We sell attachments for excavators of 4 to 6 t to forestry and landscaping contractors. We need a hydraulic log grapple that hangs from a rotator and handles logs, brushwood and stones.

1. Volume: 200 a year. Cost to make, without rotator: 2,500 euros or less.
2. Mounting: it must bolt to either of two rotator flanges, one with four M16 on a 140 x 140 mm square, the other with six M16 on a 173 mm circle. The second flange also has two 16 mm dowels on that circle, at 145 and 325 degrees from a bolt on the line of opening.
3. Hoses: two DN6 hoses come down through the rotator's centre and need a clear opening of 110 mm. They end in 24 degree cone fittings, size 10-L. Their length can be ordered to suit.
4. Supply: 200 bar with short peaks of 250, and 20 l/min. No electrics.
5. Payload: 2,000 kg.
6. Opening between the tips: at least 900 mm. It must also grip a single 100 mm pole firmly.
7. Closing force at the tips, as they meet: at least 8 kN at 200 bar. Full closing in 2.5 s or less.
8. Both sides must close together, within 10 degrees of each other, whatever the load touches first.
9. Height from flange to lowest point: 800 mm or less in any jaw position. Mass: 140 kg or less.
10. A burst hose must not drop the load.
11. One side often jams against a stump or stone while the operator keeps the lever pulled. At 200 bar nothing may stay bent.
12. It works outdoors in mud, grit and rain, and its tips scrape on stones. Every joint must take grease from a hand gun, and worn joints must be renewable without welding.

**Design reasoning**

**One cylinder, lying across**

Three needs pull against each other: 8 kN at the tips, closing in 2.5 s on 20 l/min, and 800 mm of height. I start with the layout.

The tines swing on pivots 430 mm apart, and their far corners lie 484 mm from the pivots. An upright cylinder with 180 mm of stroke is about 346 mm long when drawn in. Standing on the pivot line, it makes 346 + 484 = 830 mm before there is a flange, so it fails. One cylinder per jaw could lie flat, but that means a second barrel, valve and pair of pipes, and nothing to keep the jaws together. The cost aim rules it out. I lay one cylinder across the head and let it float between levers on the two jaws. Extending it pushes the levers apart above the pivots and closes the tines below. The head is then 215 mm high over the pivots, and the greatest height is 215 + 484 = 699 mm.

A floating cylinder alone lets one jaw close while the other hangs back. A link therefore runs from above one pivot to below the other, so the jaws must turn opposite ways. It is a 20 x 40 mm bar with eyes 431 mm apart. The wide jaw swings 102 degrees and the narrow one 106.

The bore follows. Each cylinder eye sits 57 mm from its pivot, and about 55 mm above it when the tips meet. A 70 mm bore at 200 bar pushes with 77 kN, so a jaw gets 77 x 0.055 = 4.2 kN m. I count on 3.9 after friction, which over 0.44 m is 8.9 kN at the tips. A 63 mm bore would give about 7.2 kN, too little. An 80 mm bore would need 2.7 s for the stroke, too long. With 70 mm it takes 180 / 87 = 2.1 s.

**Tines that pass each other**

To hold a thin pole the jaws must close past the point where the tips meet, so the tines interleave. The wide jaw has three and the narrow jaw two, which pass inside the wide jaw's outer tines with 8 mm a side between plate faces. Even fully shut, the tines leave too much room under the head for a 100 mm pole. Two toothed ribs, 68 mm deep, hang under the belly plate and reduce that room to a round of about 82 mm.

The four outer tines are one cut piece, used in both jaws. All tines and levers are 16 mm wear plate of 450 HB, because the tips scrape on stones. The outermost faces take the side knocks, so the wide jaw's outer tines get a 12 mm doubler.

**Pins and the space between them**

A long pin right through each pivot line would be simplest. But with the jaws shut, the cylinder's axis is only about 32 mm above the pivots, and the barrel's radius is 42.5 mm: the pin would run into it. So there are four short pivot pins, each held by a tine outside the head and a lever inside it, with the head's boss between.

All seven pins are 30 mm, in quenched and tempered 42CrMo4. At the rod eye, half of 77 kN acts 24.25 mm from the middle of the lever plate: 38.5 x 24.25 / 2.635 = 354 MPa. The long base pin also carries the link; I estimate 433 MPa in a grip and 510 in a jam, against a yield of about 750. The bushes are bought, wrapped bronze on steel, good for 140 MPa. In the cylinder's eyes they see 38,500 / (30 x 30) = 43 MPa. Each seat holds two, fed by one nipple. Each pin's head lies flush in a welded ring whose flats stop it turning, and a spring pin through the tail holds it. Worn bushes and pins come out without welding.

**When one side jams**

This case sizes the jaws. If one jaw jams, the link brings it the other jaw's torque too, with up to 95 kN. On the bar that is 95,000 / 800 = 119 MPa, and it buckles at about 150 kN. In the link's bushes it is 47,500 / (30 x 20) = 79 MPa.

The middle lever of each jaw has no pivot pin beside it, and can twist the cross tube with up to 11 kN m. The tube is 54 mm with a 12.5 mm wall. Its twisting section is 28.3 cm³, so 11 kN m running one way would mean 388 MPa of shear, too much even for the E470 hollow bar I choose. I therefore close the space between tube and bent back plate with a 10 mm plate. The levers are threaded on the tube and run on through this box as bulkheads, standing out through slots in the closing plate, where they are welded. The lower edges of the cylinder's levers are in tension at every grip, so they run straight into the nose. With the box I estimate 443 MPa at the worst weld toe, against 470.

**Cylinder and oil**

The barrel is 85 mm outside, so 20 x 70 / 15 = 93 MPa round its wall. The 40 mm rod is hard chromed and welded to its eye. The piston screws onto the rod, and the gland into the barrel. Guide and wear bands are phenolic laminate, because at full stroke the guide's middle is only 37 mm from that of the far wear band, and the bands carry the pins' side forces. The O-rings of piston and gland would stand 250 bar alone, no more than a peak, so PTFE back-up rings, cut through to go into their grooves, lie beside them: one behind the gland's, and one on either side of the piston's, which is pressed from both ends. The grooves are 5.4 and 5.5 mm wide to take them.

A bought double pilot-operated check valve sits on the cylinder, joined by two short steel pipes with no hose between, so a burst hose leaves both chambers locked. The two hoses drop through a 128 mm hole in the hood, loop under the barrel and end on the valve's adaptors. A hose that rubs through sprays oil, so I order both in woven wear sleeves.

**Making 200 a year**

Cast or forged tines would save some welding, but patterns or dies for several shapes would have to be paid off over 200 sets a year. Plate needs none. Tines, levers and head plates are laser cut, and the hood and back plates are also bent. The hood is 12 mm, with a 15 mm inside radius in a cold-forming grade. Bosses, sleeves and pins are turned, and tubes are sawn. Welding pulls the plates, so I ream each hinge line in one pass afterwards and face the bosses. Shims take up what is left.

Head, jaws, link and cylinder parts are welded in jigs and painted with the bores masked. All but the jaws then get their bushes and nipples. The cylinder is assembled and tested with its valve. Cylinder and link are pinned to the wide jaw, tipped 5 degrees and slid into the head. The narrow jaw follows, then its rod and link pins, the shims and the four pivot pins. Service runs the other way.

**Against the list**

- Cost: not costed; plate work, welding and bought parts must be added up against the 2,500 euros before release. One cylinder, one shared tine and no moulds or dies serve it.
- Flanges, dowels and hose fittings: met, with 17 mm holes on the 140 mm square and the 173 mm circle, 16 mm dowel holes at 145 and 325 degrees, and 10-L adaptors; the hose opening is 128 mm against 110.
- Supply: met by the hydraulics. Valve, fittings and seals are rated at 315 bar or more, the O-rings thanks to their back-up rings. When the jaws open, the closed end returns 20 x 70² / (70² - 40²) = 29.7 l/min through a valve rated at 30, so that has nothing in hand. There are no electrics.
- Payload: to be tested. I estimate that 2,000 kg bearing straight down on the tines asks 26 kN of the cylinder at 80 degrees of closing, but 68 of its 77 when fully shut, where only one pole fits. Logs that wedge the jaws apart ask more; how much must be worked out before that test.
- Opening: met, 1,010 mm against 900.
- 100 mm pole: met by layout, from about 85 mm; the grip is to be tested.
- Tip force and time: 8.9 kN against 8, to be confirmed on the first unit because friction is assumed; 2.1 s against 2.5, met.
- Closing together: met, within 5 degrees where 10 are allowed.
- Height: met, 699 mm against 800. Mass: met, under 140 kg. The design figure is 115 kg; adding up the pieces gives about 121 before weld metal, paint and oil.
- Burst hose: met by the valve.
- Jam at 200 bar: to be tested, with little in hand. At a 250 bar peak the 443 MPa becomes 554, and the toe would yield locally. So the tube or its box must be made stronger there, and the toe worked out for fatigue too, since jams are frequent.
- Grease and renewal: met, with eight nipples for the eight bearing seats, and bushes and pins that aren't welded in.
- Mud, grit and rain: not shown. The pin joints have no seals and rely on fresh grease, so their wear must be tested in dirt.

One more weak spot stays open: the piston's ends of travel are the only stops. What a blow on fully open or shut jaws puts on rod, piston, cap and gland has yet to be calculated, and any that falls short strengthened. Two others could hurt someone. The valve has no relief, so a blow on closed jaws raises the trapped pressure, until a part may burst and the load fall. Holding a load safely under such a blow is missed. Before release I need a holding valve with a relief for each chamber, set between the 250 bar peak and the fittings' 315; the model still has the valve without reliefs. The new one will cost more and may be larger, so its room under the hood must be checked, and also that the carrier drains both hoses with the lever centred, or the reliefs cannot spill. The hoses pass the barrel and belly plate by only about 3 mm, and the sleeves take up part of that, so their length and ends must be tried on the first unit with the sleeves on. No unit may run without them.

design.py (build123d, millimetres) builds the pieces and their assembly, and ends with product, the parts list, where each made piece names the folder of its shop programs. Its other words: bodies: what moves as one, the first standing still; joins: how the copies of a body hold; joints: a tree, each at 0 in the pose drawn; stops: copies that meet at the end of a range; loops: pins that close a linkage; order: each copy with the way it comes from, and how far; show: about six seconds of the product at work; stands: false if it is held, hung or bolted down; mounted: what a wall, door or bench holds; part_of: the larger machine; carries: the load of its use; yearly: how many are made in a year; spec: the ratings, loads, sizes and flows of such a product; drives: what moves each axis; tools: tool points with their payload. Part 1 of 2:

FILE: design.py
import math

from build123d import *


# ---- Axes. In a jaw's own frame the pivot is the origin, x points outward and y up, with the jaw open.
PIVOT_X, PIVOT_Z = 215, 385
EYE = (-41, 40)  # cylinder pin of either jaw; on the wide jaw it carries the link too
LINK_EYE = (32, -44)  # link pin of the narrow jaw
TUBE_AT = (95, 2)
LINK_LENGTH = 431
CLOSED_LENGTH = 346  # cylinder drawn in, eye to eye
STROKE = 180  # swings the jaws through 102 and 106 degrees
BAR, PEAK_BAR, LITRES = 200, 250, 20  # the carrier's supply
PAYLOAD, JAW_TORQUE = 2000, 3900  # kg, and N m a jaw after friction with the tips touching (8.9 kN); 2,200 when shut on a pole

# ---- Stock
HEAVY, THICK, MEDIUM, THIN = 20, 16, 12, 10  # plates
FIT_UP = 0.2  # a side, where a tube passes through a plate that is welded to it
LEAD_IN = 0.8  # at every pin hole and bush seat

# ---- Across the grapple (y); plates by their inner faces
HEAD_HALF = 152
SIDE_Y = HEAD_HALF - THICK
NARROW_Y, WIDE_Y, EAR_Y = 155, 179, 91
CYLINDER_Y = 35
MID_EAR_Y = 2 * CYLINDER_Y - EAR_Y  # the face toward the cylinder
LINK_Y = (MID_EAR_Y - THICK - EAR_Y) / 2
EARS_Y = (-EAR_Y - THICK / 2, MID_EAR_Y - THICK / 2, EAR_Y + THICK / 2)  # the middles of a jaw's three ears
END_PLAY = 1.25  # at each end of a sleeve, between ears that are welded on a spacer

# ---- Head
HEAD_TOP = 215  # over the pivots
HOOD_FLAT, HOOD_R, HOOD_FOLD, SKIRT = 104, 15, 72, 60
HOSE_HOLE = 128
BOLT_D, BOLT_SQUARE, BOLT_CIRCLE = 17, 140, 173  # rotator flanges 4 x M16 on 140 x 140 and 6 x M16 on 173
DOWEL_D, DOWEL_ANGLE = 16, 145
SIDE_EAR_R, SHOULDER_SLOPE, SHOULDER_R = 33, 37, 20
KEEL, KEEL_HALF = 50, 85  # the side plates' lower edge, under the pivots
BELLY_L, BELLY_W, BELLY_R = 146, 326, 6  # shields the cylinder from the logs
RIB_Y, RIB_ROOT, RIB_DEEP = 118, 134, 68  # two toothed ribs under the belly plate, against which the jaws clamp poles down to 85
RIB_TEETH, RIB_PITCH, TOOTH_H, TOOTH_LAND = 5, 24, 8, 4
BOSS_D, BOSS_Y = 48, EAR_Y + THICK + 3  # the inner end stands clear of the ear; the outer end takes the thrust
SHIM_D, SHIM_T, SHIM_PLAY = 42, 2, 0.3  # DIN 988; packs of 0.5 to 4 are picked at assembly to suit the weldments
LONG_BOSS = WIDE_Y - SHIM_T - SHIM_PLAY - BOSS_Y
SHORT_BOSS = NARROW_Y - SHIM_T - SHIM_PLAY - BOSS_Y
GUSSET_L, GUSSET_ROOT, GUSSET_END, GUSSET_SLOPE = 92, 24, 10, 45
LABEL_W, LABEL_H, LABEL_T, LABEL_R, LABEL_DOWN = 86, 42, 1, 3, 39
RIVET_PITCH, RIVET_D, RIVET_L, RIVET_CLEAR, RIVET_HOLE_DEEP = 74, 3, 8, 3.4, 10

# ---- Jaws
TUBE_D, TUBE_WALL, TUBE_PROUD, TUBE_MOUTH = 54, 12.5, 5, 4
WIDE_TUBE = 2 * (WIDE_Y + THICK + TUBE_PROUD)
NARROW_TUBE = 2 * (NARROW_Y + THICK + TUBE_PROUD)
ROOT_R, CROWN_R = 39, 42  # a tine round its pivot and round the tube
CROWN_END, CROWN_START = 76, 258  # where the back and the middle tine's throat leave the crown
BACK = [(332, -173), (294, -PIVOT_Z)]  # ends of the two arcs of a tine's back
THROAT = [(60, -46), (300, -250), (280, -379)]  # the straight and the two arcs of its gripping edge; the tips open to 1,010
GRIP = (258, -162)  # where a log lies on that edge with the jaws shut
DOUBLER_LAND, DOUBLER_HOLLOW, DOUBLER_START, DOUBLER_R = 3, 50, 112, 3
DOUBLER_DROP = (-3, -6)  # its back lies this much further in
EAR_EYE_R, EAR_PIVOT_R, EAR_TUBE_R = 25, 33, 38
HEEL, HEEL_R = (84, -44), 8  # the narrow jaw's link ear and rear ear reach under the tube
LONG_HORN, SHORT_HORN = 68, 86  # how far an ear comes over the tube, as an angle from x
PIN_RELIEF_R, RELIEF_EDGE_R = 23, 10  # lets the link pin pass the rear ear
PLATE_RISE, PLATE_R = 24, 20  # a back plate's outer face over the tube's axis; its bends
FACETS = [(-32, 50), (-50, 130), (-59, 112), (-80, 82), (-107, 84)]  # heading and length of that face
WIDE_EDGE, NARROW_EDGE, HORN_END = 55, 68, 222  # along the second facet
HORN_ROOT, STRIP = 72, 25  # widths beside the tine
WIDE_PLATE = WIDE_Y - THICK / 2
WIDE_PLATE_Y = WIDE_Y - WIDE_PLATE / 2
BOX_L, BOX_SLOPE = 110, -18  # a closing plate boxes in tube and back plate
NOSE_L, NOSE_LAND, NOSE_R = 68, 8, 6  # each ear runs on under the tube as a bulkhead of that box, and stands out through a slot in the closing plate
NOSE_DEEP = TUBE_D / 2 + THIN + NOSE_LAND  # under the tube's axis

# ---- Pins and bearings
PIN_BORE, PIN_D, PIN_CHAMFER = 30, 29.94, 1  # H7 / e8
PIN_HEAD_D, PIN_FLATS, PIN_RELIEF_D, PIN_RELIEF_W = 38, 32, 29.2, 3  # the head stops on the plate, and its flats clock it in the ring
TAIL_D, TAIL_L = 25, 13  # leads the pin in, and takes the spring pin
RING_D, RING_PLAY = 50, 0.6
SPRING_PIN_D = 6  # ISO 8752, 6.7 across until it is driven in
SPRING_PIN_L = 40
SPRING_PIN_WALL = 1.2
SPRING_PIN_CHAMFER = 1.3
SPRING_PIN_SLOT = 0.72
COTTER_OUT = 3.8  # from the last plate to the spring pin's axis
WIDE_PIN = WIDE_Y + THICK - EAR_Y  # from under the head to the tail
NARROW_PIN = NARROW_Y + THICK - EAR_Y
BASE_PIN = 2 * (EAR_Y + THICK)
ROD_PIN = EAR_Y - MID_EAR_Y + 2 * THICK
LINK_PIN = MID_EAR_Y + EAR_Y + THICK
# Steel-backed bronze bushes bear 140 MPa swinging. They see 43 in the cylinder's eyes, 46 at the pivots, and 80 in the link when one jaw stalls
BUSH_D, BUSH_BORE, BUSH_L, SHORT_BUSH_L, BUSH_HOLE = 34, 30.03, 30, 20, 6  # ISO 3547, H9 once pressed into an H7 seat
BUSH_FREE = 34.06  # before it is pressed in
BOSS_NIPPLE = SHORT_BUSH_L / 2  # underneath, on the inner bush's oil hole, whose groove leads on to the outer bush
SLEEVE_D = 48
EYE_SLEEVE = EAR_Y - MID_EAR_Y - 2 * END_PLAY
LINK_SLEEVE = MID_EAR_Y - THICK + EAR_Y - 2 * END_PLAY
LINK_DEEP, LINK_END_R, LINK_BLEND_R, LINK_MOUTH = 40, 33, 40, 55  # the bar's ends hook round the sleeves, and are open by that angle each way for the guard
NIPPLE_D, NIPPLE_PITCH = 8, 1  # DIN 71412
GUARD_D, GUARD_WALL, GUARD_TOP = 25, 3, 39
BASE_GUARD_LEAN, ROD_GUARD_LEAN = 28, 46

# ---- Cylinder: z runs from the base eye to the rod eye
BORE, BARREL_D, ROD_D = 70, 85, 39.92  # the rod is 40 f8 once it is plated
CAP_BACK, BARREL_START, FLOOR = 10, 31, 40  # the base eye's sleeve is sunk into the cap across its whole width
SPIGOT_PLAY, WELD_BEVEL, WELD_ROOT = 0.1, 4, 1  # cap and barrel form a V through the wall, which the spigot backs
PISTON_D, PISTON_L, PISTON_NOSE_D, PISTON_NOSE, PISTON_SPANNER = 69.6, 35, 62, 10, 44
BAND_D, BAND_W, BANDS_AT = 67, 5.6, (12, 27)
PISTON_SEAL_D, PISTON_SEAL_W, PISTON_SEAL_AT = 59, 4.2, 20.2  # ISO 7425-1
NECK_BORE, NECK_D, NECK_L = 25, 24.97, 13
BACKUP_T = 1.4  # back-up rings: one on either side of the piston's O-ring, one on the gland's thread side
NECK_CORD, NECK_GROOVE_D, NECK_GROOVE_W, NECK_GROOVE_AT = 2, 28.2, 5.5, 26.6
ROD_THREAD, ROD_PITCH, ROD_THREAD_L, ROD_RELIEF_D, ROD_RELIEF_W = 24, 1.5, 21, 21.7, 3  # the piston is screwed on, with thread locker and a set screw
ROD_LEAD, ROD_LEAD_D = 4, 37
ROD_LAND, ROD_BEVEL = 26, 12  # the rod's end is bevelled for a groove weld to its eye
ROD_SHOULDER = FLOOR + PISTON_L
ROD_EYE = CLOSED_LENGTH - ROD_SHOULDER  # from the rod's shoulder
GLAND_AT = ROD_SHOULDER + STROKE
GLAND_NOSE_D, GLAND_NOSE, GLAND_SEAT, GLAND_FLANGE, GLAND_BORE = 63, 12, 43, 5, 40.5
GLAND_THREAD, GLAND_PITCH, GLAND_THREAD_L, GLAND_RELIEF_D, GLAND_RELIEF_W = 75, 1.5, 15, 72.6, 3
GLAND_L = GLAND_SEAT + GLAND_FLANGE
GLAND_CORD, GLAND_GROOVE_D, GLAND_GROOVE_W, GLAND_GROOVE_AT = 3, 65.2, 5.4, 14.1  # ends short of the flare in the barrel's bore
GUIDE_D, GUIDE_W, GUIDE_AT = 43, 15, 9
ROD_SEAL_D, ROD_SEAL_H, ROD_SEAL_W, ROD_SEAL_AT = 50, 7, 8, 27  # ISO 5597
WIPER_D, WIPER_W, WIPER_AT, WIPER_MOUTH = 48, 4, 42, 45
SPANNER_D, SPANNER_DEEP, SPANNER_CIRCLE = 6, 6, 62
BARREL_L = GLAND_AT + GLAND_SEAT - BARREL_START
LOCK_D, LOCK_PITCH, LOCK_L, LOCK_TIP_D, LOCK_TIP_L, LOCK_TIP, LOCK_AT = 4, 0.7, 5, 1.9, 1.9, 0.9, BARREL_L - 8  # a set screw on the gland's thread
PISTON_LOCK_AT, LOCK_CLEAR, LOCK_SUNK = BANDS_AT[0] + BAND_W / 2, 4.5, 12  # the piston's is shut in by a wear band
BARREL_RELIEF_D, BARREL_RELIEF_W, BARREL_LEAD = 75.4, 3, 4
PORTS = (FLOOR + 8, GLAND_AT + 7)
PORT_D, PORT_LEAN, PORT_BOSS_D, PORT_TOP = 7, 26, 22, 54
BLOCK_W, BLOCK_BACK, BLOCK_FACE, BLOCK_TOP = 25, 8, 31, 76  # the base port swings out from under the hood, so it is a solid block that shields its union

# ---- Holding valve and pipes: ports G1/4, 24 degree cones 10-L to ISO 8434-1
G14, G14_PITCH, G14_CORE, STUD_L, FITTING_AF, SEAT_D = 13.157, 1.337, 11.8, 10, 19, 21.2
PORT_THREAD_L, PORT_CORE_L = 12, 16
CONE_THREAD, NUT_L, HEX_L = 16, 15, 7  # M16 x 1.5
WASHER_T, BANJO_W, BANJO_H, BANJO_REACH, BOLT_HEAD = 2.03, 22, 18, 29, 5  # bonded seals and banjo
BANJO_BOLT_L = 2 * WASHER_T + BANJO_H + STUD_L
UNION_REACH, ADAPTOR_REACH, SEALED_STUD = 24, 16, STUD_L + WASHER_T
VALVE_L, VALVE_W, VALVE_H, VALVE_AT, VALVE_PORTS = 62, 34, 25, 174, 34
VALVE_TILT = -12  # the adaptors dip, so that 90 degree hose ends point down between barrel and rear plate
PIPE_D, PIPE_WALL = 10, 1.5
PIPE_RADIUS = PORT_TOP + WASHER_T + BANJO_H / 2  # from the barrel's axis
FITTED = (BLOCK_FACE + WASHER_T + UNION_REACH, BANJO_REACH)  # from each port to the end of its nut
BASE_PIPE, ROD_PIPE = (abs(port - VALVE_AT) - VALVE_L / 2 - WASHER_T - UNION_REACH - reach + 2 * NUT_L for port, reach in zip(PORTS, FITTED))  # the cutting rings are set in place, and take up the welded ports' pitch

UP = (Align.CENTER, Align.CENTER, Align.MIN)
DOWN = (Align.CENTER, Align.CENTER, Align.MAX)


def polar(start, length, angle):
    return start[0] + length * math.cos(math.radians(angle)), start[1] + length * math.sin(math.radians(angle))


def heading(a, b):
    return math.degrees(math.atan2(b[1] - a[1], b[0] - a[0]))


# ---- The linkage
def on_jaw(side, point, opened):
    """A point of the wide (-1) or narrow (1) jaw as x and z of the product, with that jaw opened further by an angle."""
    x, z = polar((0, 0), math.hypot(*point), heading((0, 0), point) + opened)
    return side * (PIVOT_X + x), PIVOT_Z + z


def narrow_opened(wide_closed):
    """The narrow jaw's angle that the link gives for an angle of the wide jaw."""
    pivot, eye, crank = (PIVOT_X, PIVOT_Z), on_jaw(-1, EYE, -wide_closed), math.hypot(*LINK_EYE)
    span = math.dist(pivot, eye)
    corner = math.degrees(math.acos((span**2 + crank**2 - LINK_LENGTH**2) / (2 * span * crank)))
    return heading(pivot, eye) + corner - 360 - heading((0, 0), LINK_EYE)


def linkage(wide_closed):
    """The eyes of barrel, rod and link."""
    opened = narrow_opened(wide_closed)
    return on_jaw(-1, EYE, -wide_closed), on_jaw(1, EYE, opened), on_jaw(1, LINK_EYE, opened)


LEAD = narrow_opened(0)  # fully open, the narrow jaw stands about 3 degrees wider than the other
BASE_EYE_AT, ROD_EYE_AT, LINK_EYE_AT = linkage(0)
DRAWN_OUT = math.dist(BASE_EYE_AT, ROD_EYE_AT) - CLOSED_LENGTH
WIDE_SWING = max(a / 10 for a in range(1100) if math.dist(*linkage(a / 10)[:2]) <= CLOSED_LENGTH + STROKE)
NARROW_SWING = LEAD - narrow_opened(WIDE_SWING)


# ---- Sketches and features that several pieces share
def round_circles(*circles):
    """The outline drawn taut round circles (centre, radius), given anticlockwise."""
    pairs = list(zip(circles, circles[1:] + circles[:1]))
    normals = [heading(a, b) - math.degrees(math.acos((r - s) / math.dist(a, b))) for (a, r), (b, s) in pairs]
    with BuildSketch() as outline:
        with BuildLine():
            for ((a, r), (b, s)), before, normal in zip(pairs, normals[-1:] + normals, normals):
                CenterArc(a, r, before, (normal - before) % 360)
                Line(polar(a, r, normal), polar(b, s, normal))
        make_face()
    return outline.sketch


def pin_holes(blank, places):
    """A thick plate with reamed pin holes, chamfered on both faces."""
    with BuildPart() as plate:
        extrude(blank, THICK / 2, both=True)
        with Locations(*places):
            Cylinder(PIN_BORE / 2, THICK, mode=Mode.SUBTRACT)
        chamfer(plate.edges().filter_by(GeomType.CIRCLE).filter_by(lambda e: abs(e.radius - PIN_BORE / 2) < 0.01), LEAD_IN)
    return plate.part


def turned(*outline):
    """Half a section, as (diameter, z), turned about z."""
    with BuildPart() as piece:
        with BuildSketch(Plane.XZ):
            Polygon(*[(d / 2, z) for d, z in outline], align=None)
        revolve(axis=Axis.Z)
    return piece.part


def tube(outer, inner, start, end, edge=0.0, mouth=0.0):
    with BuildPart() as piece:
        with BuildSketch(Plane.XY.offset(start)):
            Circle(outer / 2)
            Circle(inner / 2, mode=Mode.SUBTRACT)
        extrude(amount=end - start)
        for d, size in ((outer, edge), (inner, mouth)):
            if size:
                chamfer(piece.edges().filter_by(GeomType.CIRCLE).filter_by(lambda e: abs(e.radius - d / 2) < 0.01), size)
    return piece.part


def groove(d, other, start, width):
    return tube(max(d, other), min(d, other), start, start + width)


# ---- Head
BEND_CENTRE = (HOOD_FLAT, HEAD_TOP - MEDIUM - HOOD_R)


def on_skirt(out, along):
    """A point of the hood's section, from the inner face and the end of the bend."""
    return polar(polar(BEND_CENTRE, HOOD_R + out, 90 - HOOD_FOLD), along, -HOOD_FOLD)


BOLTS = [(x * BOLT_SQUARE / 2, y * BOLT_SQUARE / 2) for x in (-1, 1) for y in (-1, 1)] + [polar((0, 0), BOLT_CIRCLE / 2, 60 * k) for k in range(6)]
DOWELS = [polar((0, 0), BOLT_CIRCLE / 2, DOWEL_ANGLE + 180 * k) for k in range(2)]


def make_hood():
    with BuildPart() as hood:
        with BuildSketch(Plane.XZ):
            with BuildLine():
                for out in (0, MEDIUM):
                    Line((0, HEAD_TOP - MEDIUM + out), (HOOD_FLAT, HEAD_TOP - MEDIUM + out))
                    CenterArc(BEND_CENTRE, HOOD_R + out, 90, -HOOD_FOLD)
                Polyline(on_skirt(0, 0), on_skirt(0, SKIRT), on_skirt(MEDIUM, SKIRT), on_skirt(MEDIUM, 0))
                mirror(about=Plane.YZ)
            make_face()
        extrude(amount=HEAD_HALF, both=True)
        with BuildSketch(Plane.XY.offset(HEAD_TOP)):
            Circle(HOSE_HOLE / 2)
            with Locations(*BOLTS):
                Circle(BOLT_D / 2)
            with Locations(*DOWELS):
                Circle(DOWEL_D / 2)
        extrude(amount=-MEDIUM, mode=Mode.SUBTRACT)
    return hood.part


def make_rear_plate():
    pivot, keel = (PIVOT_X, 0), (KEEL_HALF, -KEEL)
    under = heading(pivot, keel) + math.degrees(math.acos(SIDE_EAR_R / math.dist(pivot, keel)))
    over = polar(pivot, SIDE_EAR_R, 90 - SHOULDER_SLOPE)
    step = on_skirt(MEDIUM, SKIRT + FIT_UP)
    waist = (step[0], over[1] + (over[0] - step[0]) * math.tan(math.radians(SHOULDER_SLOPE)))
    with BuildPart() as plate:
        with BuildSketch():
            with BuildLine():
                Polyline((0, -KEEL), keel, polar(pivot, SIDE_EAR_R, under))
                CenterArc(pivot, SIDE_EAR_R, under, 90 - SHOULDER_SLOPE - under)
                FilletPolyline(over, waist, step, radius=SHOULDER_R)
                Polyline(step, on_skirt(0, SKIRT + FIT_UP), on_skirt(0, 0))
                CenterArc(BEND_CENTRE, HOOD_R, 90, -HOOD_FOLD)
                Line((HOOD_FLAT, HEAD_TOP - MEDIUM), (0, HEAD_TOP - MEDIUM))
                mirror(about=Plane.YZ)
            make_face()
            with GridLocations(2 * PIVOT_X, 0, 2, 1):
                Circle(BOSS_D / 2 + FIT_UP, mode=Mode.SUBTRACT)
        extrude(amount=THICK / 2, both=True)
    return plate.part


RIVETS = [(x * RIVET_PITCH / 2, HEAD_TOP - LABEL_DOWN) for x in (-1, 1)]


def make_front_plate():
    with BuildPart() as plate:
        add(make_rear_plate())
        with Locations(Plane.XY.offset(THICK / 2)), Locations(*RIVETS):
            Hole(RIVET_D / 2, RIVET_HOLE_DEEP)
    return plate.part


def make_belly_plate():
    with BuildPart() as plate:
        with BuildSketch():
            RectangleRounded(BELLY_L, BELLY_W, BELLY_R)
        extrude(amount=MEDIUM / 2, both=True)
    return plate.part


def make_belly_rib():
    toe, gap = ((RIB_TEETH - 1) * RIB_PITCH + TOOTH_LAND) / 2, (RIB_PITCH - TOOTH_LAND) / 2
    with BuildPart() as rib:
        with BuildSketch():
            Polygon((-toe, -RIB_DEEP), (toe, -RIB_DEEP), (RIB_ROOT / 2, 0), (-RIB_ROOT / 2, 0), align=None)
            with Locations((0, -RIB_DEEP)), GridLocations(RIB_PITCH, 0, RIB_TEETH - 1, 1):
                Polygon((-gap, 0), (gap, 0), (0, TOOTH_H), align=None, mode=Mode.SUBTRACT)
        extrude(amount=MEDIUM / 2, both=True)
    return rib.part


def make_boss_gusset():
    with BuildPart() as gusset:
        with BuildSketch():
            Polygon((0, 0), (GUSSET_L, 0), (GUSSET_L, GUSSET_END), (0, GUSSET_ROOT), align=None)
        extrude(amount=THIN / 2, both=True)
    return gusset.part


def make_type_plate():
    with BuildPart() as plate:
        with BuildSketch():
            RectangleRounded(LABEL_W, LABEL_H, LABEL_R)
            with GridLocations(RIVET_PITCH, 0, 2, 1):
                Circle(RIVET_CLEAR / 2, mode=Mode.SUBTRACT)
        extrude(amount=LABEL_T / 2, both=True)
    return plate.part


def bearing_sleeve(outer, start, end, nipple_at):
    """A seat for two bushes, with a nipple that feeds both."""
    with BuildPart() as sleeve:
        add(tube(outer, BUSH_D, start, end, LEAD_IN, LEAD_IN))
        with Locations(Plane((0, 0, nipple_at), z_dir=(1, 0, 0))):
            Cylinder(NIPPLE_D / 2, outer, align=UP, mode=Mode.SUBTRACT)
    return sleeve.part


def make_long_boss():
    return bearing_sleeve(BOSS_D, 0, LONG_BOSS, BOSS_NIPPLE)


def make_short_boss():
    return bearing_sleeve(BOSS_D, 0, SHORT_BOSS, BOSS_NIPPLE)


# ---- Jaws
def tine_outline(pivoted=True):
    crown = polar(TUBE_AT, CROWN_R, CROWN_END)
    with BuildSketch() as outline:
        with BuildLine():
            back = TangentArc(crown, BACK[0], tangent=polar((0, 0), 1, CROWN_END - 90))
            TangentArc(BACK[0], BACK[1], tangent=back % 1)
            if pivoted:
                top = heading((0, 0), TUBE_AT) + math.degrees(math.acos((ROOT_R - CROWN_R) / math.hypot(*TUBE_AT)))
                under = heading((0, 0), THROAT[0]) - math.degrees(math.acos(ROOT_R / math.hypot(*THROAT[0])))
                CenterArc(TUBE_AT, CROWN_R, CROWN_END, top - CROWN_END)
                Line(polar(TUBE_AT, CROWN_R, top), polar((0, 0), ROOT_R, top))
                CenterArc((0, 0), ROOT_R, top, under + 360 - top)
                root = Line(polar((0, 0), ROOT_R, under), THROAT[0])
            else:
                root = CenterArc(TUBE_AT, CROWN_R, CROWN_END, CROWN_START - CROWN_END)
            throat = TangentArc(root @ 1, THROAT[1], tangent=root % 1)
            TangentArc(THROAT[1], THROAT[2], tangent=throat % 1)
            Line(THROAT[2], BACK[1])
        make_face()
    return outline.sketch


def make_outer_tine():
    with BuildSketch() as blank:
        add(tine_outline())
        with Locations(TUBE_AT):
            Circle(TUBE_D / 2 + FIT_UP, mode=Mode.SUBTRACT)
    return pin_holes(blank.sketch, [(0, 0)])


def make_middle_tine():
    with BuildPart() as tine:
        with BuildSketch():
            add(tine_outline(pivoted=False))
            with Locations(TUBE_AT):
                Circle(TUBE_D / 2 + FIT_UP, mode=Mode.SUBTRACT)
        extrude(amount=THICK / 2, both=True)
    return tine.part


def make_doubler():
    with BuildPart() as doubler:
        with BuildSketch() as blank:
            add(tine_outline())
            offset(amount=-DOUBLER_LAND)
            with Locations(DOUBLER_DROP):
                add(blank.sketch, mode=Mode.INTERSECT)
            with Locations(TUBE_AT):
                Circle(DOUBLER_HOLLOW, mode=Mode.SUBTRACT)
            split(bisect_by=Plane.YZ.offset(DOUBLER_START))
            fillet(blank.vertices().sort_by(Axis.Y)[-1], DOUBLER_R)
        extrude(amount=MEDIUM / 2, both=True)
    return doubler.part


def make_wide_tube():
    return tube(TUBE_D, TUBE_D - 2 * TUBE_WALL, -WIDE_TUBE / 2, WIDE_TUBE / 2, mouth=TUBE_MOUTH)


def make_narrow_tube():
    return tube(TUBE_D, TUBE_D - 2 * TUBE_WALL, -NARROW_TUBE / 2, NARROW_TUBE / 2, mouth=TUBE_MOUTH)


ROUND_EYE, ROUND_PIVOT, ROUND_TUBE = (EYE, EAR_EYE_R), ((0, 0), EAR_PIVOT_R), (TUBE_AT, EAR_TUBE_R)
ROUND_LINK, ROUND_HEEL = (LINK_EYE, EAR_EYE_R), (HEEL, HEEL_R)
ROUND_NOSE = (polar(polar(TUBE_AT, NOSE_L - NOSE_R, BOX_SLOPE), NOSE_DEEP - NOSE_R, BOX_SLOPE - 90), NOSE_R)


def ear_outline(horn, *circles):
    """A lever ear, threaded on the cross tube. Its nose is welded to back plate and closing plate, which share with the tube up to 11 kN m of a middle ear."""
    first = FACETS[0][0]
    under_plate = polar(TUBE_AT, PLATE_RISE - THIN, first + 90)
    with BuildSketch() as outline:
        with Locations(Pos(*TUBE_AT) * Rot(0, 0, BOX_SLOPE)):
            Polygon((-TUBE_D / 2, -NOSE_DEEP), (NOSE_L, -NOSE_DEEP), (NOSE_L, TUBE_D / 2), (-TUBE_D / 2, TUBE_D / 2), align=None)
        fillet(outline.vertices().sort_by(Axis.Y)[0], NOSE_R)
        add(round_circles(*circles))
        with Locations(TUBE_AT):
            Circle(TUBE_D / 2 + FIT_UP, mode=Mode.SUBTRACT)
        Polygon(TUBE_AT, under_plate, polar(under_plate, 3 * TUBE_D, first), polar(TUBE_AT, 3 * TUBE_D, horn), align=None, mode=Mode.SUBTRACT)
    return outline.sketch


def make_wide_ear():  # one piece for all three places; the middle one has no pin at the pivot
    # Its lower edge is in tension at every grip, and runs straight from the pivot to the nose
    return pin_holes(ear_outline(LONG_HORN, ROUND_EYE, ROUND_PIVOT, ROUND_NOSE, ROUND_TUBE), [(0, 0), EYE])


def make_rear_ear():  # its lower edge is in tension at every grip, and runs straight from the heel to the nose
    with BuildSketch() as blank:
        add(ear_outline(SHORT_HORN, ROUND_EYE, ROUND_PIVOT, ROUND_HEEL, ROUND_NOSE, ROUND_TUBE))
        with Locations(LINK_EYE):
            Circle(PIN_RELIEF_R, mode=Mode.SUBTRACT)
        fillet([v for v in blank.vertices() if abs(math.dist((v.X, v.Y), LINK_EYE) - PIN_RELIEF_R) < 0.01], RELIEF_EDGE_R)
    return pin_holes(blank.sketch, [(0, 0), EYE])


def make_middle_ear():  # the hole at the pivot takes no pin; the reamer passes through it
    # Its lower edge is in tension at every grip, and runs straight from the link's eye to the nose
    return pin_holes(ear_outline(SHORT_HORN, ROUND_EYE, ROUND_PIVOT, ROUND_LINK, ROUND_NOSE, ROUND_TUBE), [(0, 0), EYE, LINK_EYE])


def make_link_ear():
    return pin_holes(ear_outline(LONG_HORN, ROUND_PIVOT, ROUND_LINK, ROUND_HEEL, ROUND_TUBE), [(0, 0), LINK_EYE])


def plate_corners():
    """The corners of a back plate's outer face, from the tube to the tine's tip."""
    first = FACETS[0][0]
    clear = math.sqrt((TUBE_D / 2) ** 2 - (PLATE_RISE - THIN) ** 2)
    corners = [polar(polar(TUBE_AT, clear, first), PLATE_RISE, first + 90)]
    for angle, length in FACETS:
        corners.append(polar(corners[-1], length, angle))
    return corners


def back_plate(width, free_edge, horns):
    """A plate bent in facets; at the sides named in horns it runs on as a strip that stiffens the tine."""
    corners, second = plate_corners(), polar((0, 0), 1, FACETS[1][0])
    inner = [polar(corners[0], THIN, FACETS[0][0] - 90), polar(corners[-1], THIN, FACETS[-1][0] - 90)]
    inner[1:1] = [polar(c, THIN / math.cos(math.radians((a - b) / 2)), (a + b) / 2 - 90) for c, (a, _), (b, _) in zip(corners[1:], FACETS, FACETS[1:])]
    window = []
    for side in (-1, 1):
        edge = [(free_edge, width / 2 - HORN_ROOT), (HORN_END, width / 2 - STRIP), (PIVOT_Z, width / 2 - STRIP)] if side in horns else [(free_edge, width), (PIVOT_Z, width)]
        window += [(along, side * across) for along, across in edge[::-side]]
    with BuildPart() as plate:
        with BuildSketch():
            with BuildLine():
                FilletPolyline(*corners, radius=PLATE_R + THIN)
                FilletPolyline(*inner, radius=PLATE_R)
                Line(corners[0], inner[0])
                Line(corners[-1], inner[-1])
            make_face()
        extrude(amount=width / 2, both=True)
        with BuildSketch(Plane(corners[1], x_dir=second, z_dir=(second[1], -second[0], 0))):
            Polygon(*window, align=None)
        extrude(amount=PIVOT_Z, both=True, mode=Mode.SUBTRACT)
    return plate.part


def make_narrow_back():
    return back_plate(2 * NARROW_Y, NARROW_EDGE, (-1, 1))


def make_front_back():
    return back_plate(WIDE_PLATE, WIDE_EDGE, (1,))


def make_rear_back():
    with BuildPart() as plate:
        add(make_front_back())
        mirror(about=Plane.XY, mode=Mode.REPLACE)
    return plate.part


def closing_plate(width, ears):
    """From the tube's underside to the back plate's second facet, slotted for the ears' noses."""
    with BuildPart() as plate:
        with BuildSketch():
            Rectangle(BOX_L, width, align=(Align.MIN, Align.CENTER))
            with Locations(*[(0, y) for y in ears]):
                Rectangle(NOSE_L, THICK + 2 * FIT_UP, align=(Align.MIN, Align.CENTER), mode=Mode.SUBTRACT)
        extrude(amount=THIN / 2, both=True)
    return plate.part


def make_wide_closing():
    return closing_plate(WIDE_PLATE, [y + WIDE_PLATE_Y for y in EARS_Y[:2]])


def make_wide_rear_closing():
    return closing_plate(WIDE_PLATE, [EARS_Y[2] - WIDE_PLATE_Y])


def make_narrow_closing():
    return closing_plate(2 * NARROW_Y, [-y for y in EARS_Y])


def pin_head(play=0.0):
    with BuildSketch() as outline:
        Circle(PIN_HEAD_D / 2 + play)
        Rectangle(RING_D, PIN_FLATS + 2 * play, mode=Mode.INTERSECT)
    return outline.sketch


def make_pivot_ring():
    """Shields a pin's head, which lies flush in it, and keeps it from turning."""
    with BuildPart() as ring:
        with BuildSketch():
            Circle(RING_D / 2)
            add(pin_head(RING_PLAY), mode=Mode.SUBTRACT)
        extrude(amount=THIN / 2, both=True)
    return ring.part


def pin_tail(length):
    return [(TAIL_D - 2 * PIN_CHAMFER, length + TAIL_L), (TAIL_D, length + TAIL_L - PIN_CHAMFER), (TAIL_D, length + (PIN_D - TAIL_D) / 2), (PIN_D, length)]


def pin(length):
    """The head's underside is at z = 0."""
    with BuildPart() as piece:
        add(turned((0, length + TAIL_L), *pin_tail(length), (PIN_D, 0), (0, 0)))
        add(groove(PIN_RELIEF_D, PIN_HEAD_D, 0, PIN_RELIEF_W), mode=Mode.SUBTRACT)
        extrude(pin_head(), -THIN)
        with Locations((0, 0, length + COTTER_OUT)):
            Cylinder(SPRING_PIN_D / 2, PIN_HEAD_D, rotation=(0, 90, 0), mode=Mode.SUBTRACT)
    return piece.part


def make_wide_pin():
    return pin(WIDE_PIN)


def make_narrow_pin():
    return pin(NARROW_PIN)


def make_base_pin():
    return pin(BASE_PIN)


def make_rod_pin():
    return pin(ROD_PIN)


def make_link_pin():
    return pin(LINK_PIN)


# ---- Link
def make_link_bar():
    """Carries up to 95 kN, either way, when one jaw stalls; it buckles at 150."""
    ends = [(side * LINK_LENGTH / 2, 0) for side in (-1, 1)]
    with BuildPart() as bar:
        with BuildSketch() as blank:
            Rectangle(LINK_LENGTH, LINK_DEEP)
            with Locations(*ends):
                Circle(LINK_END_R)
            fillet([v for v in blank.vertices() if abs(abs(v.Y) - LINK_DEEP / 2) < 0.01], LINK_BLEND_R)
            with Locations(*ends):
                Circle(SLEEVE_D / 2 + FIT_UP, mode=Mode.SUBTRACT)
            with PolarLocations(LINK_LENGTH / 2, 2):
                Polygon((0, 0), *[polar((0, 0), 2 * LINK_END_R, side * LINK_MOUTH) for side in (-1, 1)], align=None, mode=Mode.SUBTRACT)
        extrude(amount=HEAVY / 2, both=True)
    return bar.part


def make_link_sleeve():
    return bearing_sleeve(SLEEVE_D, -LINK_SLEEVE / 2, LINK_SLEEVE / 2, 0)


def saddled(blank, d, at=0):
    """Notched to sit on a round of diameter d that lies along x."""
    with BuildPart() as piece:
        add(blank)
        with Locations((0, 0, at)):
            Cylinder(d / 2, 2 * BARREL_D, rotation=(0, 90, 0), mode=Mode.SUBTRACT)
    return piece.part


GUARD_FOOT = math.sqrt(SLEEVE_D**2 - GUARD_D**2) / 2


def make_nipple_guard():
    return saddled(tube(GUARD_D, GUARD_D - 2 * GUARD_WALL, GUARD_FOOT, GUARD_TOP), SLEEVE_D)


# ---- Cylinder
def make_eye_sleeve():
    return bearing_sleeve(SLEEVE_D, -EYE_SLEEVE / 2, EYE_SLEEVE / 2, 0)


SPIGOT_D = BORE - SPIGOT_PLAY
WELD_ROOT_D = BORE + 2 * WELD_ROOT
CAP_FRONT = [(SPIGOT_D - 2, FLOOR), (SPIGOT_D, FLOOR - 1), (SPIGOT_D, BARREL_START), (WELD_ROOT_D, BARREL_START), (BARREL_D, BARREL_START - WELD_BEVEL)]


def make_base_cap():
    return saddled(turned((0, FLOOR), *CAP_FRONT, (BARREL_D, CAP_BACK + 1), (BARREL_D - 2, CAP_BACK), (0, CAP_BACK)), SLEEVE_D)


BARREL_THREAD_END = BARREL_L - GLAND_THREAD_L
BARREL_BORE_END = BARREL_THREAD_END - BARREL_RELIEF_W
BARREL_LEAD_D = BORE + 2


def make_barrel():
    with BuildPart() as barrel:
        add(turned((BORE, 0), (WELD_ROOT_D, 0), (BARREL_D, WELD_BEVEL), (BARREL_D, BARREL_L), (GLAND_THREAD, BARREL_L), (GLAND_THREAD, BARREL_BORE_END), (BARREL_LEAD_D, BARREL_BORE_END), (BORE, BARREL_BORE_END - BARREL_LEAD)))
        add(groove(BARREL_RELIEF_D, BARREL_LEAD_D, BARREL_BORE_END, BARREL_RELIEF_W), mode=Mode.SUBTRACT)
        with Locations(*[Plane((0, 0, port - BARREL_START), z_dir=(1, 0, 0)) for port in PORTS]):
            Cylinder(PORT_D / 2, BARREL_D, align=UP, mode=Mode.SUBTRACT)
        with Locations(Plane((0, 0, LOCK_AT), z_dir=(1, 0, 0))):
            Cylinder(LOCK_D / 2, BARREL_D, align=UP, mode=Mode.SUBTRACT)
    return barrel.part


PORT_FOOT, BLOCK_FOOT = (math.sqrt(BARREL_D**2 - width**2) / 2 for width in (PORT_BOSS_D, BLOCK_W))


def make_port_boss():  # G1/4 to ISO 1179-1
    return saddled(tube(PORT_BOSS_D, G14, PORT_FOOT, PORT_TOP), BARREL_D)


def make_port_block():  # G1/4 to ISO 1179-1, along the barrel
    with BuildPart() as block:
        with Locations((-BLOCK_BACK, 0, BLOCK_FOOT)):
            Box(BLOCK_BACK + BLOCK_FACE, BLOCK_W, BLOCK_TOP - BLOCK_FOOT, align=(Align.MIN, Align.CENTER, Align.MIN))
        Cylinder(PORT_D / 2, PIPE_RADIUS + PORT_D / 2 + 0.5, align=UP, mode=Mode.SUBTRACT)
        with Locations(Plane((BLOCK_FACE, 0, PIPE_RADIUS), z_dir=(1, 0, 0))):
            CounterBoreHole(G14_CORE / 2, G14 / 2, PORT_THREAD_L, PORT_CORE_L)
            Cylinder(PORT_D / 2, BLOCK_FACE - 1, align=DOWN, mode=Mode.SUBTRACT)
    return saddled(block.part, BARREL_D)


ROD_TIP, ROD_CROWN = -NECK_L - ROD_THREAD_L, ROD_EYE - SLEEVE_D / 2
ROD_HORNS = ROD_EYE - math.sqrt(SLEEVE_D**2 - ROD_LAND**2) / 2
ROD_NECK = [(ROD_THREAD - 2 * ROD_PITCH, ROD_TIP), (ROD_THREAD, ROD_TIP + ROD_PITCH), (ROD_THREAD, -NECK_L), (NECK_D, 2 - NECK_L), (NECK_D, 0), (ROD_LEAD_D, 0), (ROD_D, ROD_LEAD)]
ROD_HEAD = [(ROD_D, ROD_CROWN - ROD_BEVEL), (ROD_LAND, ROD_CROWN - 1), (ROD_LAND, ROD_HORNS)]


def make_rod():
    with BuildPart() as rod:
        add(turned((0, ROD_TIP), *ROD_NECK, *ROD_HEAD, (0, ROD_HORNS)))
        add(groove(ROD_RELIEF_D, ROD_D, -NECK_L - ROD_RELIEF_W, ROD_RELIEF_W), mode=Mode.SUBTRACT)
    return saddled(rod.part, SLEEVE_D, ROD_EYE)


PISTON_OUTSIDE = [(PISTON_NOSE_D - 1, 0), (PISTON_NOSE_D, 0.5), (PISTON_NOSE_D, PISTON_NOSE), (PISTON_D - 1, PISTON_NOSE), (PISTON_D, PISTON_NOSE + 0.5), (PISTON_D, PISTON_L - 0.5), (PISTON_D - 1, PISTON_L)]
PISTON_THREAD_L = PISTON_L - NECK_L - 1
PISTON_INSIDE = [(NECK_BORE + 2, PISTON_L), (NECK_BORE, PISTON_L - 1), (NECK_BORE, PISTON_THREAD_L + 0.5), (ROD_THREAD, PISTON_THREAD_L), (ROD_THREAD, 0.5), (ROD_THREAD + 1, 0)]
PISTON_HOLES = [(0, side * PISTON_SPANNER / 2) for side in (-1, 1)]


def make_piston():
    with BuildPart() as piston:
        add(turned(*PISTON_OUTSIDE, *PISTON_INSIDE))
        for start in BANDS_AT:
            add(groove(BAND_D, BORE, start, BAND_W), mode=Mode.SUBTRACT)
        add(groove(PISTON_SEAL_D, BORE, PISTON_SEAL_AT, PISTON_SEAL_W), mode=Mode.SUBTRACT)
        add(groove(NECK_GROOVE_D, ROD_THREAD, NECK_GROOVE_AT, NECK_GROOVE_W), mode=Mode.SUBTRACT)
        with Locations(*PISTON_HOLES):
            Cylinder(SPANNER_D / 2, SPANNER_DEEP, align=UP, mode=Mode.SUBTRACT)
        with Locations(Plane((BAND_D / 2, 0, PISTON_LOCK_AT), z_dir=(1, 0, 0))):
            CounterBoreHole(LOCK_D / 2, LOCK_CLEAR / 2, LOCK_SUNK, BAND_D / 2)
    return piston.part


GLAND_THREAD_AT = GLAND_SEAT - GLAND_THREAD_L
GLAND_OUTSIDE = [(GLAND_NOSE_D - 1, 0), (GLAND_NOSE_D, 0.5), (GLAND_NOSE_D, GLAND_NOSE), (SPIGOT_D - 2, GLAND_NOSE), (SPIGOT_D, GLAND_NOSE + 1), (SPIGOT_D, GLAND_THREAD_AT),
                 (GLAND_THREAD - 2 * GLAND_PITCH, GLAND_THREAD_AT), (GLAND_THREAD, GLAND_THREAD_AT + GLAND_PITCH), (GLAND_THREAD, GLAND_SEAT), (BARREL_D, GLAND_SEAT), (BARREL_D, GLAND_L - 1), (BARREL_D - 2, GLAND_L)]
GLAND_INSIDE = [(WIPER_MOUTH, GLAND_L), (WIPER_MOUTH, WIPER_AT), (GLAND_BORE, WIPER_AT), (GLAND_BORE, 1), (GLAND_BORE + 2, 0)]
GLAND_GROOVES = [(GUIDE_D, GUIDE_AT, GUIDE_W), (ROD_SEAL_D, ROD_SEAL_AT, ROD_SEAL_W), (WIPER_D, WIPER_AT, WIPER_W)]
SPANNER_HOLES = [polar((0, 0), SPANNER_CIRCLE / 2, 90 * k) for k in range(4)]


def make_gland():
    with BuildPart() as gland:
        add(turned(*GLAND_OUTSIDE, *GLAND_INSIDE))
        add(groove(GLAND_GROOVE_D, BARREL_D, GLAND_GROOVE_AT, GLAND_GROOVE_W), mode=Mode.SUBTRACT)
        add(groove(GLAND_RELIEF_D, BARREL_D, GLAND_SEAT - GLAND_RELIEF_W, GLAND_RELIEF_W), mode=Mode.SUBTRACT)
        for d, start, width in GLAND_GROOVES:
            add(groove(d, ROD_D, start, width), mode=Mode.SUBTRACT)
        with Locations(Plane.XY.offset(GLAND_L)), Locations(*SPANNER_HOLES):
            Hole(SPANNER_D / 2, SPANNER_DEEP)
    return gland.part


def make_base_pipe():
    return tube(PIPE_D, PIPE_D - 2 * PIPE_WALL, 0, BASE_PIPE)


def make_rod_pipe():
    return tube(PIPE_D, PIPE_D - 2 * PIPE_WALL, 0, ROD_PIPE)


# ---- Bought parts
def slit(blank, width):
    with BuildPart() as ring:
        add(blank)
        Box(width, BARREL_D, 2 * BARREL_D, align=(Align.CENTER, Align.MAX, Align.CENTER), mode=Mode.SUBTRACT)
    return ring.part


def make_bush(length):  # its grease groove and pockets are left off
    with BuildPart() as bush:
        add(turned((PIN_BORE + 0.8, 0), (BUSH_D - 0.7, 0), (BUSH_FREE, 1), (BUSH_FREE, length - 1), (BUSH_D - 0.7, length), (PIN_BORE + 0.8, length), (BUSH_BORE, length - 0.4), (BUSH_BORE, 0.4)))
        with Locations(Plane((0, 0, length / 2), z_dir=(1, 0, 0))):
            Cylinder(BUSH_HOLE / 2, BUSH_D, align=UP, mode=Mode.SUBTRACT)
        Box(BUSH_D, 0.3, 2 * length, align=(Align.MAX, Align.CENTER, Align.MIN), mode=Mode.SUBTRACT)
    return bush.part


def make_shim():
    return tube(SHIM_D, PIN_BORE + 0.06, 0, SHIM_T)


def make_spring_pin_pin():
    with BuildPart() as pin:
        with Locations((0, 0, -SPRING_PIN_L / 2)):
            Cylinder(SPRING_PIN_D / 2, SPRING_PIN_L)
            chamfer(pin.edges().filter_by(GeomType.CIRCLE), SPRING_PIN_CHAMFER, 0.5 * SPRING_PIN_WALL)
            Cylinder(SPRING_PIN_D / 2 - SPRING_PIN_WALL, SPRING_PIN_L, mode=Mode.SUBTRACT)
        with Locations((0, -SPRING_PIN_D / 2, -SPRING_PIN_L / 2)):
            Box(SPRING_PIN_SLOT, SPRING_PIN_D, SPRING_PIN_L, mode=Mode.SUBTRACT)
    return pin.part


def make_nipple():
    with BuildPart() as nipple:
        add(turned((2.5, -5.5), (NIPPLE_D - 1.2, -5.5), (NIPPLE_D, -4.9), (NIPPLE_D, 0), (6, 0), (6, 3), (4.9, 4.4), (4.9, 5.8), (6.5, 6.8), (6.5, 7.9), (3.2, 10.5), (0, 10.5), (0, 3), (2.5, 3)))
        with BuildSketch():
            RegularPolygon(4.5, 6, major_radius=False)
            Circle(1.25, mode=Mode.SUBTRACT)
        extrude(amount=3)
    return nipple.part


def make_rivet():
    return turned((0, -RIVET_L), (RIVET_D - 0.7, -RIVET_L), (RIVET_D, 0.9 - RIVET_L), (RIVET_D, 0), (5.2, 0), (4.2, 1), (2.4, 1.6), (0, 1.8))


def make_lock_tip():
    with BuildPart() as tip:
        Cylinder(LOCK_TIP_D / 2, LOCK_TIP_L, align=UP)
    return tip.part


def make_lock_screw():
    with BuildPart() as screw:
        add(turned((0, LOCK_TIP_L), (LOCK_TIP_D, LOCK_TIP_L), (LOCK_TIP_D, LOCK_TIP), (LOCK_D - 0.8, LOCK_TIP), (LOCK_D, LOCK_TIP + 0.4), (LOCK_D, LOCK_L - 0.4), (LOCK_D - 0.8, LOCK_L), (0, LOCK_L)))
        with BuildSketch(Plane.XY.offset(LOCK_L)):
            RegularPolygon(1, 6, major_radius=False)
        extrude(amount=-1.5, mode=Mode.SUBTRACT)
    return screw.part


def make_o_ring(bore, cord):
    with BuildPart() as ring:
        Torus((bore + cord) / 2, cord / 2)
    return ring.part


def make_backup_ring(outer, inner):  # its scarf cut is drawn as a straight gap; in the groove the slanting ends overlap and close it
    return slit(tube(outer, inner, 0, BACKUP_T), 2)


def make_piston_seal():
    return tube(BORE + 1, PISTON_SEAL_D - 1, 0.2, PISTON_SEAL_W - 0.2, 0.6, 1.2)


def make_wear_band():
    return slit(tube(BORE - 0.06, BAND_D, 0.1, BAND_W - 0.1), 2)


def make_guide_band():
    return slit(tube(GUIDE_D, 40.01, 0.1, GUIDE_W - 0.1), 2)


def make_rod_seal():  # heel on z = 0, lips toward the oil
    h = ROD_SEAL_H
    return turned((45, 0.55 * h), (43, h), (41.2, h), (38.8, 0.82 * h), (40.5, 0.4 * h), (40.2, 0), (49.8, 0), (49.5, 0.4 * h), (ROD_SEAL_D + 1.2, 0.82 * h), (48.8, h), (47, h))


def make_wiper():
    return turned((41, 0.1), (WIPER_D, 0.1), (WIPER_D, WIPER_W - 0.1), (WIPER_MOUTH - 0.6, WIPER_W - 0.1), (41, 7.5), (39.6, 7.5), (41, WIPER_W))


def make_seal_ring():
    return tube(20.57, 16.2, 0, WASHER_T)


def make_seal_lip():
    return turned((13.74, 0.6), (14.3, -0.3), (14.8, -0.3), (16.2, 0), (16.2, WASHER_T), (14.8, WASHER_T + 0.3), (14.3, WASHER_T + 0.3), (13.74, WASHER_T - 0.6))


def hexagon(start, length):
    """A fitting's hexagon with its corners turned off."""
    with BuildPart() as nut:
        with BuildSketch(Plane.XY.offset(start)):
            RegularPolygon(FITTING_AF / 2, 6, major_radius=False, rotation=30)
        extrude(amount=length)
        add(turned((0, start), (FITTING_AF - 0.5, start), (FITTING_AF + 3.5, start + 1), (FITTING_AF + 3.5, start + length - 1), (FITTING_AF - 0.5, start + length), (0, start + length)), mode=Mode.INTERSECT)
    return nut.part


def pipe_end(start, reach):
    """A 24 degree cone with its cutting ring and nut, along z."""
    with BuildPart() as end:
        add(tube(CONE_THREAD, PORT_D, start, reach - NUT_L))
        add(hexagon(reach - NUT_L, NUT_L))
        with Locations((0, 0, reach)):
            Hole(PIPE_D / 2, NUT_L)
    return end.part


def stud():
    with BuildPart() as piece:
        Cylinder(G14 / 2, SEALED_STUD, align=DOWN)
        Cylinder(SEAT_D / 2, 1, align=UP)
        add(hexagon(1, HEX_L - 1))
        Hole(PORT_D / 2)
    return piece.part


def make_union():
    with BuildPart() as union:
        add(stud())
        add(pipe_end(HEX_L, UNION_REACH))
    return union.part


def make_hose_adaptor():
    with BuildPart() as adaptor:
        add(stud())
        add(turned((PORT_D, HEX_L), (CONE_THREAD, HEX_L), (CONE_THREAD, ADAPTOR_REACH - 1), (CONE_THREAD - 2, ADAPTOR_REACH), (12.3, ADAPTOR_REACH), (PIPE_D, ADAPTOR_REACH - 5.4), (PORT_D, ADAPTOR_REACH - 5.4)))
    return adaptor.part


def make_banjo():
    with BuildPart() as banjo:
        with BuildSketch():
            RectangleRounded(BANJO_W, BANJO_W, 3)
        extrude(amount=BANJO_H / 2, both=True)
        Hole(G14 / 2 + 0.1)
        Cylinder(G14 / 2 + 2, BANJO_H / 2, mode=Mode.SUBTRACT)
        with Locations(Rot(0, 90, 0)):
            Cylinder(PORT_D / 2, BANJO_W, align=UP, mode=Mode.SUBTRACT)
            add(pipe_end(BANJO_W / 2, BANJO_REACH))
    return banjo.part


def make_banjo_bolt():
    eye = -WASHER_T - BANJO_H / 2
    with BuildPart() as bolt:
        add(turned((PORT_D, -BANJO_BOLT_L), (G14, -BANJO_BOLT_L), (G14, 0), (SEAT_D, 0), (SEAT_D, 1), (0, 1), (0, eye + 3), (PORT_D, eye + 3)))
        add(hexagon(1, BOLT_HEAD - 1))
        with Locations((0, 0, eye)):
            Cylinder(2.5, 2 * G14, rotation=(0, 90, 0), mode=Mode.SUBTRACT)
    return bolt.part

def make_valve():  # cylinder ports on z, hose ports on +x; drawn open, without its poppets and pilot piston
    with BuildPart() as valve:
        Box(VALVE_W, VALVE_H, VALVE_L)
        chamfer(valve.edges().filter_by(Axis.Z), 1)
        for way in (-1, 1):
            with Locations(Plane((0, 0, way * VALVE_L / 2), z_dir=(0, 0, way))):
                CounterBoreHole(PORT_D / 2, G14 / 2, STUD_L + 1, (VALVE_L - VALVE_PORTS + PORT_D) / 2 + 1)
            with Locations(Plane((VALVE_W / 2, 0, way * VALVE_PORTS / 2), z_dir=(1, 0, 0))):
                CounterBoreHole(PORT_D / 2, G14 / 2, STUD_L + 1, VALVE_W / 2)
        with Locations((VALVE_W / 4, 0, 0)):
            Cylinder(3.25, VALVE_H, rotation=(90, 0, 0), mode=Mode.SUBTRACT)
    return valve.part


# ---- Places
def across(point, y, way, lean=0):
    """A frame at x, z of the product: its z runs along y (way 1) or against it, its x leans up from +x."""
    x, z = polar((0, 0), 1, lean)
    return Location(Plane((point[0], y, point[1]), x_dir=(x, 0, z), z_dir=(0, way, 0)))


WIDE_AT, NARROW_AT = (-PIVOT_X, PIVOT_Z), (PIVOT_X, PIVOT_Z)
SIDES = (-1, 1)  # front, rear
RADIAL, FLIP = Rot(0, 90, 0), Rot(180, 0, 0)
TILT, LINK_TILT = heading(BASE_EYE_AT, ROD_EYE_AT), heading(BASE_EYE_AT, LINK_EYE_AT)
ALONG = (math.cos(math.radians(TILT)), 0, math.sin(math.radians(TILT)))
CYLINDER = Location(Plane((BASE_EYE_AT[0], CYLINDER_Y, BASE_EYE_AT[1]), x_dir=(0, 1, 0), z_dir=ALONG))
PORT_SIDE = CYLINDER * Rot(0, 0, 90 - PORT_LEAN)
PISTON = CYLINDER * Pos(0, 0, FLOOR + DRAWN_OUT)
GLAND = CYLINDER * Pos(0, 0, GLAND_AT)
LOCK = PORT_SIDE * Pos(GLAND_THREAD / 2, 0, BARREL_START + LOCK_AT) * RADIAL
PISTON_LOCK = PISTON * Pos(ROD_THREAD / 2, 0, PISTON_LOCK_AT) * RADIAL
VALVE = CYLINDER * Pos(*polar((0, 0), PIPE_RADIUS, 90 - PORT_LEAN), VALVE_AT) * Rot(0, 0, VALVE_TILT)
VALVE_ENDS = [turn * Pos(0, 0, VALVE_L / 2 + WASHER_T) for turn in (VALVE * FLIP, VALVE)]
HOSE_PORTS = [VALVE * Pos(VALVE_W / 2 + WASHER_T, 0, s * VALVE_PORTS / 2) * RADIAL for s in SIDES]
PORT_AXES = [PORT_SIDE * Pos(0, 0, port) * RADIAL * Rot(0, 0, turn) for port, turn in zip(PORTS, (180, 0))]
BLOCK_END = PORT_AXES[0] * Pos(BLOCK_FACE + WASHER_T, 0, PIPE_RADIUS) * RADIAL
WASHERS = [PORT_AXES[1] * Pos(0, 0, PORT_TOP + up) for up in (0, WASHER_T + BANJO_H)] + [seat * Pos(0, 0, -WASHER_T) for seat in [BLOCK_END, *VALVE_ENDS, *HOSE_PORTS]]
CLOSING = Pos(*polar(TUBE_AT, (TUBE_D + THIN) / 2, BOX_SLOPE - 90)) * Rot(0, 0, BOX_SLOPE) * Rot(90, 0, 0)
LONG_BOSSES, SHORT_BOSSES = ([across(at, s * BOSS_Y, s, -90) for s in SIDES] for at in (WIDE_AT, NARROW_AT))
BOSS_ENDS = [boss * Pos(0, 0, length) for bosses, length in ((LONG_BOSSES, LONG_BOSS), (SHORT_BOSSES, SHORT_BOSS)) for boss in bosses]
EYE_SLEEVES = [across(BASE_EYE_AT, CYLINDER_Y, 1, 90 + BASE_GUARD_LEAN), across(ROD_EYE_AT, CYLINDER_Y, 1, 90 - ROD_GUARD_LEAN)]
LINK_SLEEVES = [across(BASE_EYE_AT, LINK_Y, 1, LINK_TILT + 180), across(LINK_EYE_AT, LINK_Y, 1, LINK_TILT)]
BUSHES = [end * Pos(0, 0, -BUSH_L) for end in BOSS_ENDS[:2]] + [sleeve * Pos(0, 0, z) for sleeve in EYE_SLEEVES for z in (-EYE_SLEEVE / 2, EYE_SLEEVE / 2 - BUSH_L)]
SHORT_BUSHES = (LONG_BOSSES + SHORT_BOSSES + [end * Pos(0, 0, -SHORT_BUSH_L) for end in BOSS_ENDS[2:]]
                + [sleeve * Pos(0, 0, z) for sleeve in LINK_SLEEVES for z in (-LINK_SLEEVE / 2, LINK_SLEEVE / 2 - SHORT_BUSH_L)])
# Under each pin's head. The pins of cylinder and link turn a flat toward the pivot, and so pass the tine's root
PIN_SEATS = [across(at, s * (y + THICK), -s, 90) for at, y in ((WIDE_AT, WIDE_Y), (NARROW_AT, NARROW_Y)) for s in SIDES] + [
    across(eye, y, -1, heading(pivot, eye) + turn) for pivot, eye, y, turn in ((WIDE_AT, BASE_EYE_AT, EAR_Y + THICK, 90), (NARROW_AT, ROD_EYE_AT, EAR_Y + THICK, -90), (NARROW_AT, LINK_EYE_AT, MID_EAR_Y, -90))]
COTTERS = [seat * Pos(SPRING_PIN_L / 2, 0, length + COTTER_OUT) * RADIAL for seat, length in zip(PIN_SEATS, (WIDE_PIN, WIDE_PIN, NARROW_PIN, NARROW_PIN, BASE_PIN, ROD_PIN, LINK_PIN))]
NIPPLES = [boss * Pos(BOSS_D / 2, 0, BOSS_NIPPLE) * RADIAL for boss in LONG_BOSSES + SHORT_BOSSES] + [sleeve * Pos(SLEEVE_D / 2, 0, 0) * RADIAL for sleeve in EYE_SLEEVES + LINK_SLEEVES]


def on_head(y):
    return across((0, PIVOT_Z), y, -1)


def on_wide(y):
    return across(WIDE_AT, y, 1, 180)


def on_narrow(y):
    return across(NARROW_AT, y, -1, LEAD)


def gusset_place(side):
    foot = across(polar(WIDE_AT, BOSS_D / 2, GUSSET_SLOPE), side * HEAD_HALF, side, GUSSET_SLOPE)
    return foot * Rot(90, 0, 0)


if __name__ == "__main__":
    long_boss, short_boss, gusset, tine, doubler, wide_ear = make_long_boss(), make_short_boss(), make_boss_gusset(), make_outer_tine(), make_doubler(), make_wide_ear()
    ring, rib, wide_pin, narrow_pin, guard = make_pivot_ring(), make_belly_rib(), make_wide_pin(), make_narrow_pin(), make_nipple_guard()
    eye_sleeve, link_sleeve, cotter, band = make_eye_sleeve(), make_link_sleeve(), make_spring_pin_pin(), make_wear_band()
    neck_backup = make_backup_ring(NECK_GROOVE_D, NECK_BORE + 0.01)
    bush, short_bush, shim, nipple, rivet = make_bush(BUSH_L), make_bush(SHORT_BUSH_L), make_shim(), make_nipple(), make_rivet()
    union, adaptor, seal_ring, seal_lip, lock_screw, lock_tip = make_union(), make_hose_adaptor(), make_seal_ring(), make_seal_lip(), make_lock_screw(), make_lock_tip()
    assembly = Compound(children=[
        Pos(0, 0, PIVOT_Z) * make_hood(),  # Hood-1
        on_head(-SIDE_Y - THICK / 2) * make_front_plate(),  # Front plate-1
        on_head(SIDE_Y + THICK / 2) * make_rear_plate(),  # Rear plate-1
        Pos(0, 0, PIVOT_Z - KEEL - MEDIUM / 2) * make_belly_plate(),  # Belly plate-1
        *[on_head(s * RIB_Y) * Pos(0, -KEEL - MEDIUM) * rib for s in SIDES],  # Belly rib
        *[place * long_boss for place in LONG_BOSSES],  # Long boss
        *[place * short_boss for place in SHORT_BOSSES],  # Short boss
        *[gusset_place(s) * gusset for s in SIDES],  # Boss gusset
        on_head(-HEAD_HALF - LABEL_T / 2) * Pos(0, HEAD_TOP - LABEL_DOWN) * make_type_plate(),  # Type plate-1
        *[on_head(-HEAD_HALF - LABEL_T) * Pos(*at) * rivet for at in RIVETS],  # Rivet
        on_wide(0) * Pos(*TUBE_AT) * make_wide_tube(),  # Wide tube-1
        on_narrow(0) * Pos(*TUBE_AT) * make_narrow_tube(),  # Narrow tube-1
        *[on(s * (y + THICK / 2)) * tine for on, y in ((on_wide, WIDE_Y), (on_narrow, NARROW_Y)) for s in SIDES],  # Outer tine
        on_wide(0) * make_middle_tine(),  # Middle tine-1
        *[on_wide(s * (WIDE_Y + THICK + MEDIUM / 2)) * doubler for s in SIDES],  # Doubler
        *[on_wide(y) * wide_ear for y in EARS_Y],  # Wide ear
        on_narrow(EARS_Y[0]) * make_link_ear(),  # Link ear-1
        on_narrow(EARS_Y[1]) * make_middle_ear(),  # Middle ear-1
        on_narrow(EARS_Y[2]) * make_rear_ear(),  # Rear ear-1
        on_wide(-WIDE_PLATE_Y) * make_front_back(),  # Front back plate-1
        on_wide(WIDE_PLATE_Y) * make_rear_back(),  # Rear back plate-1
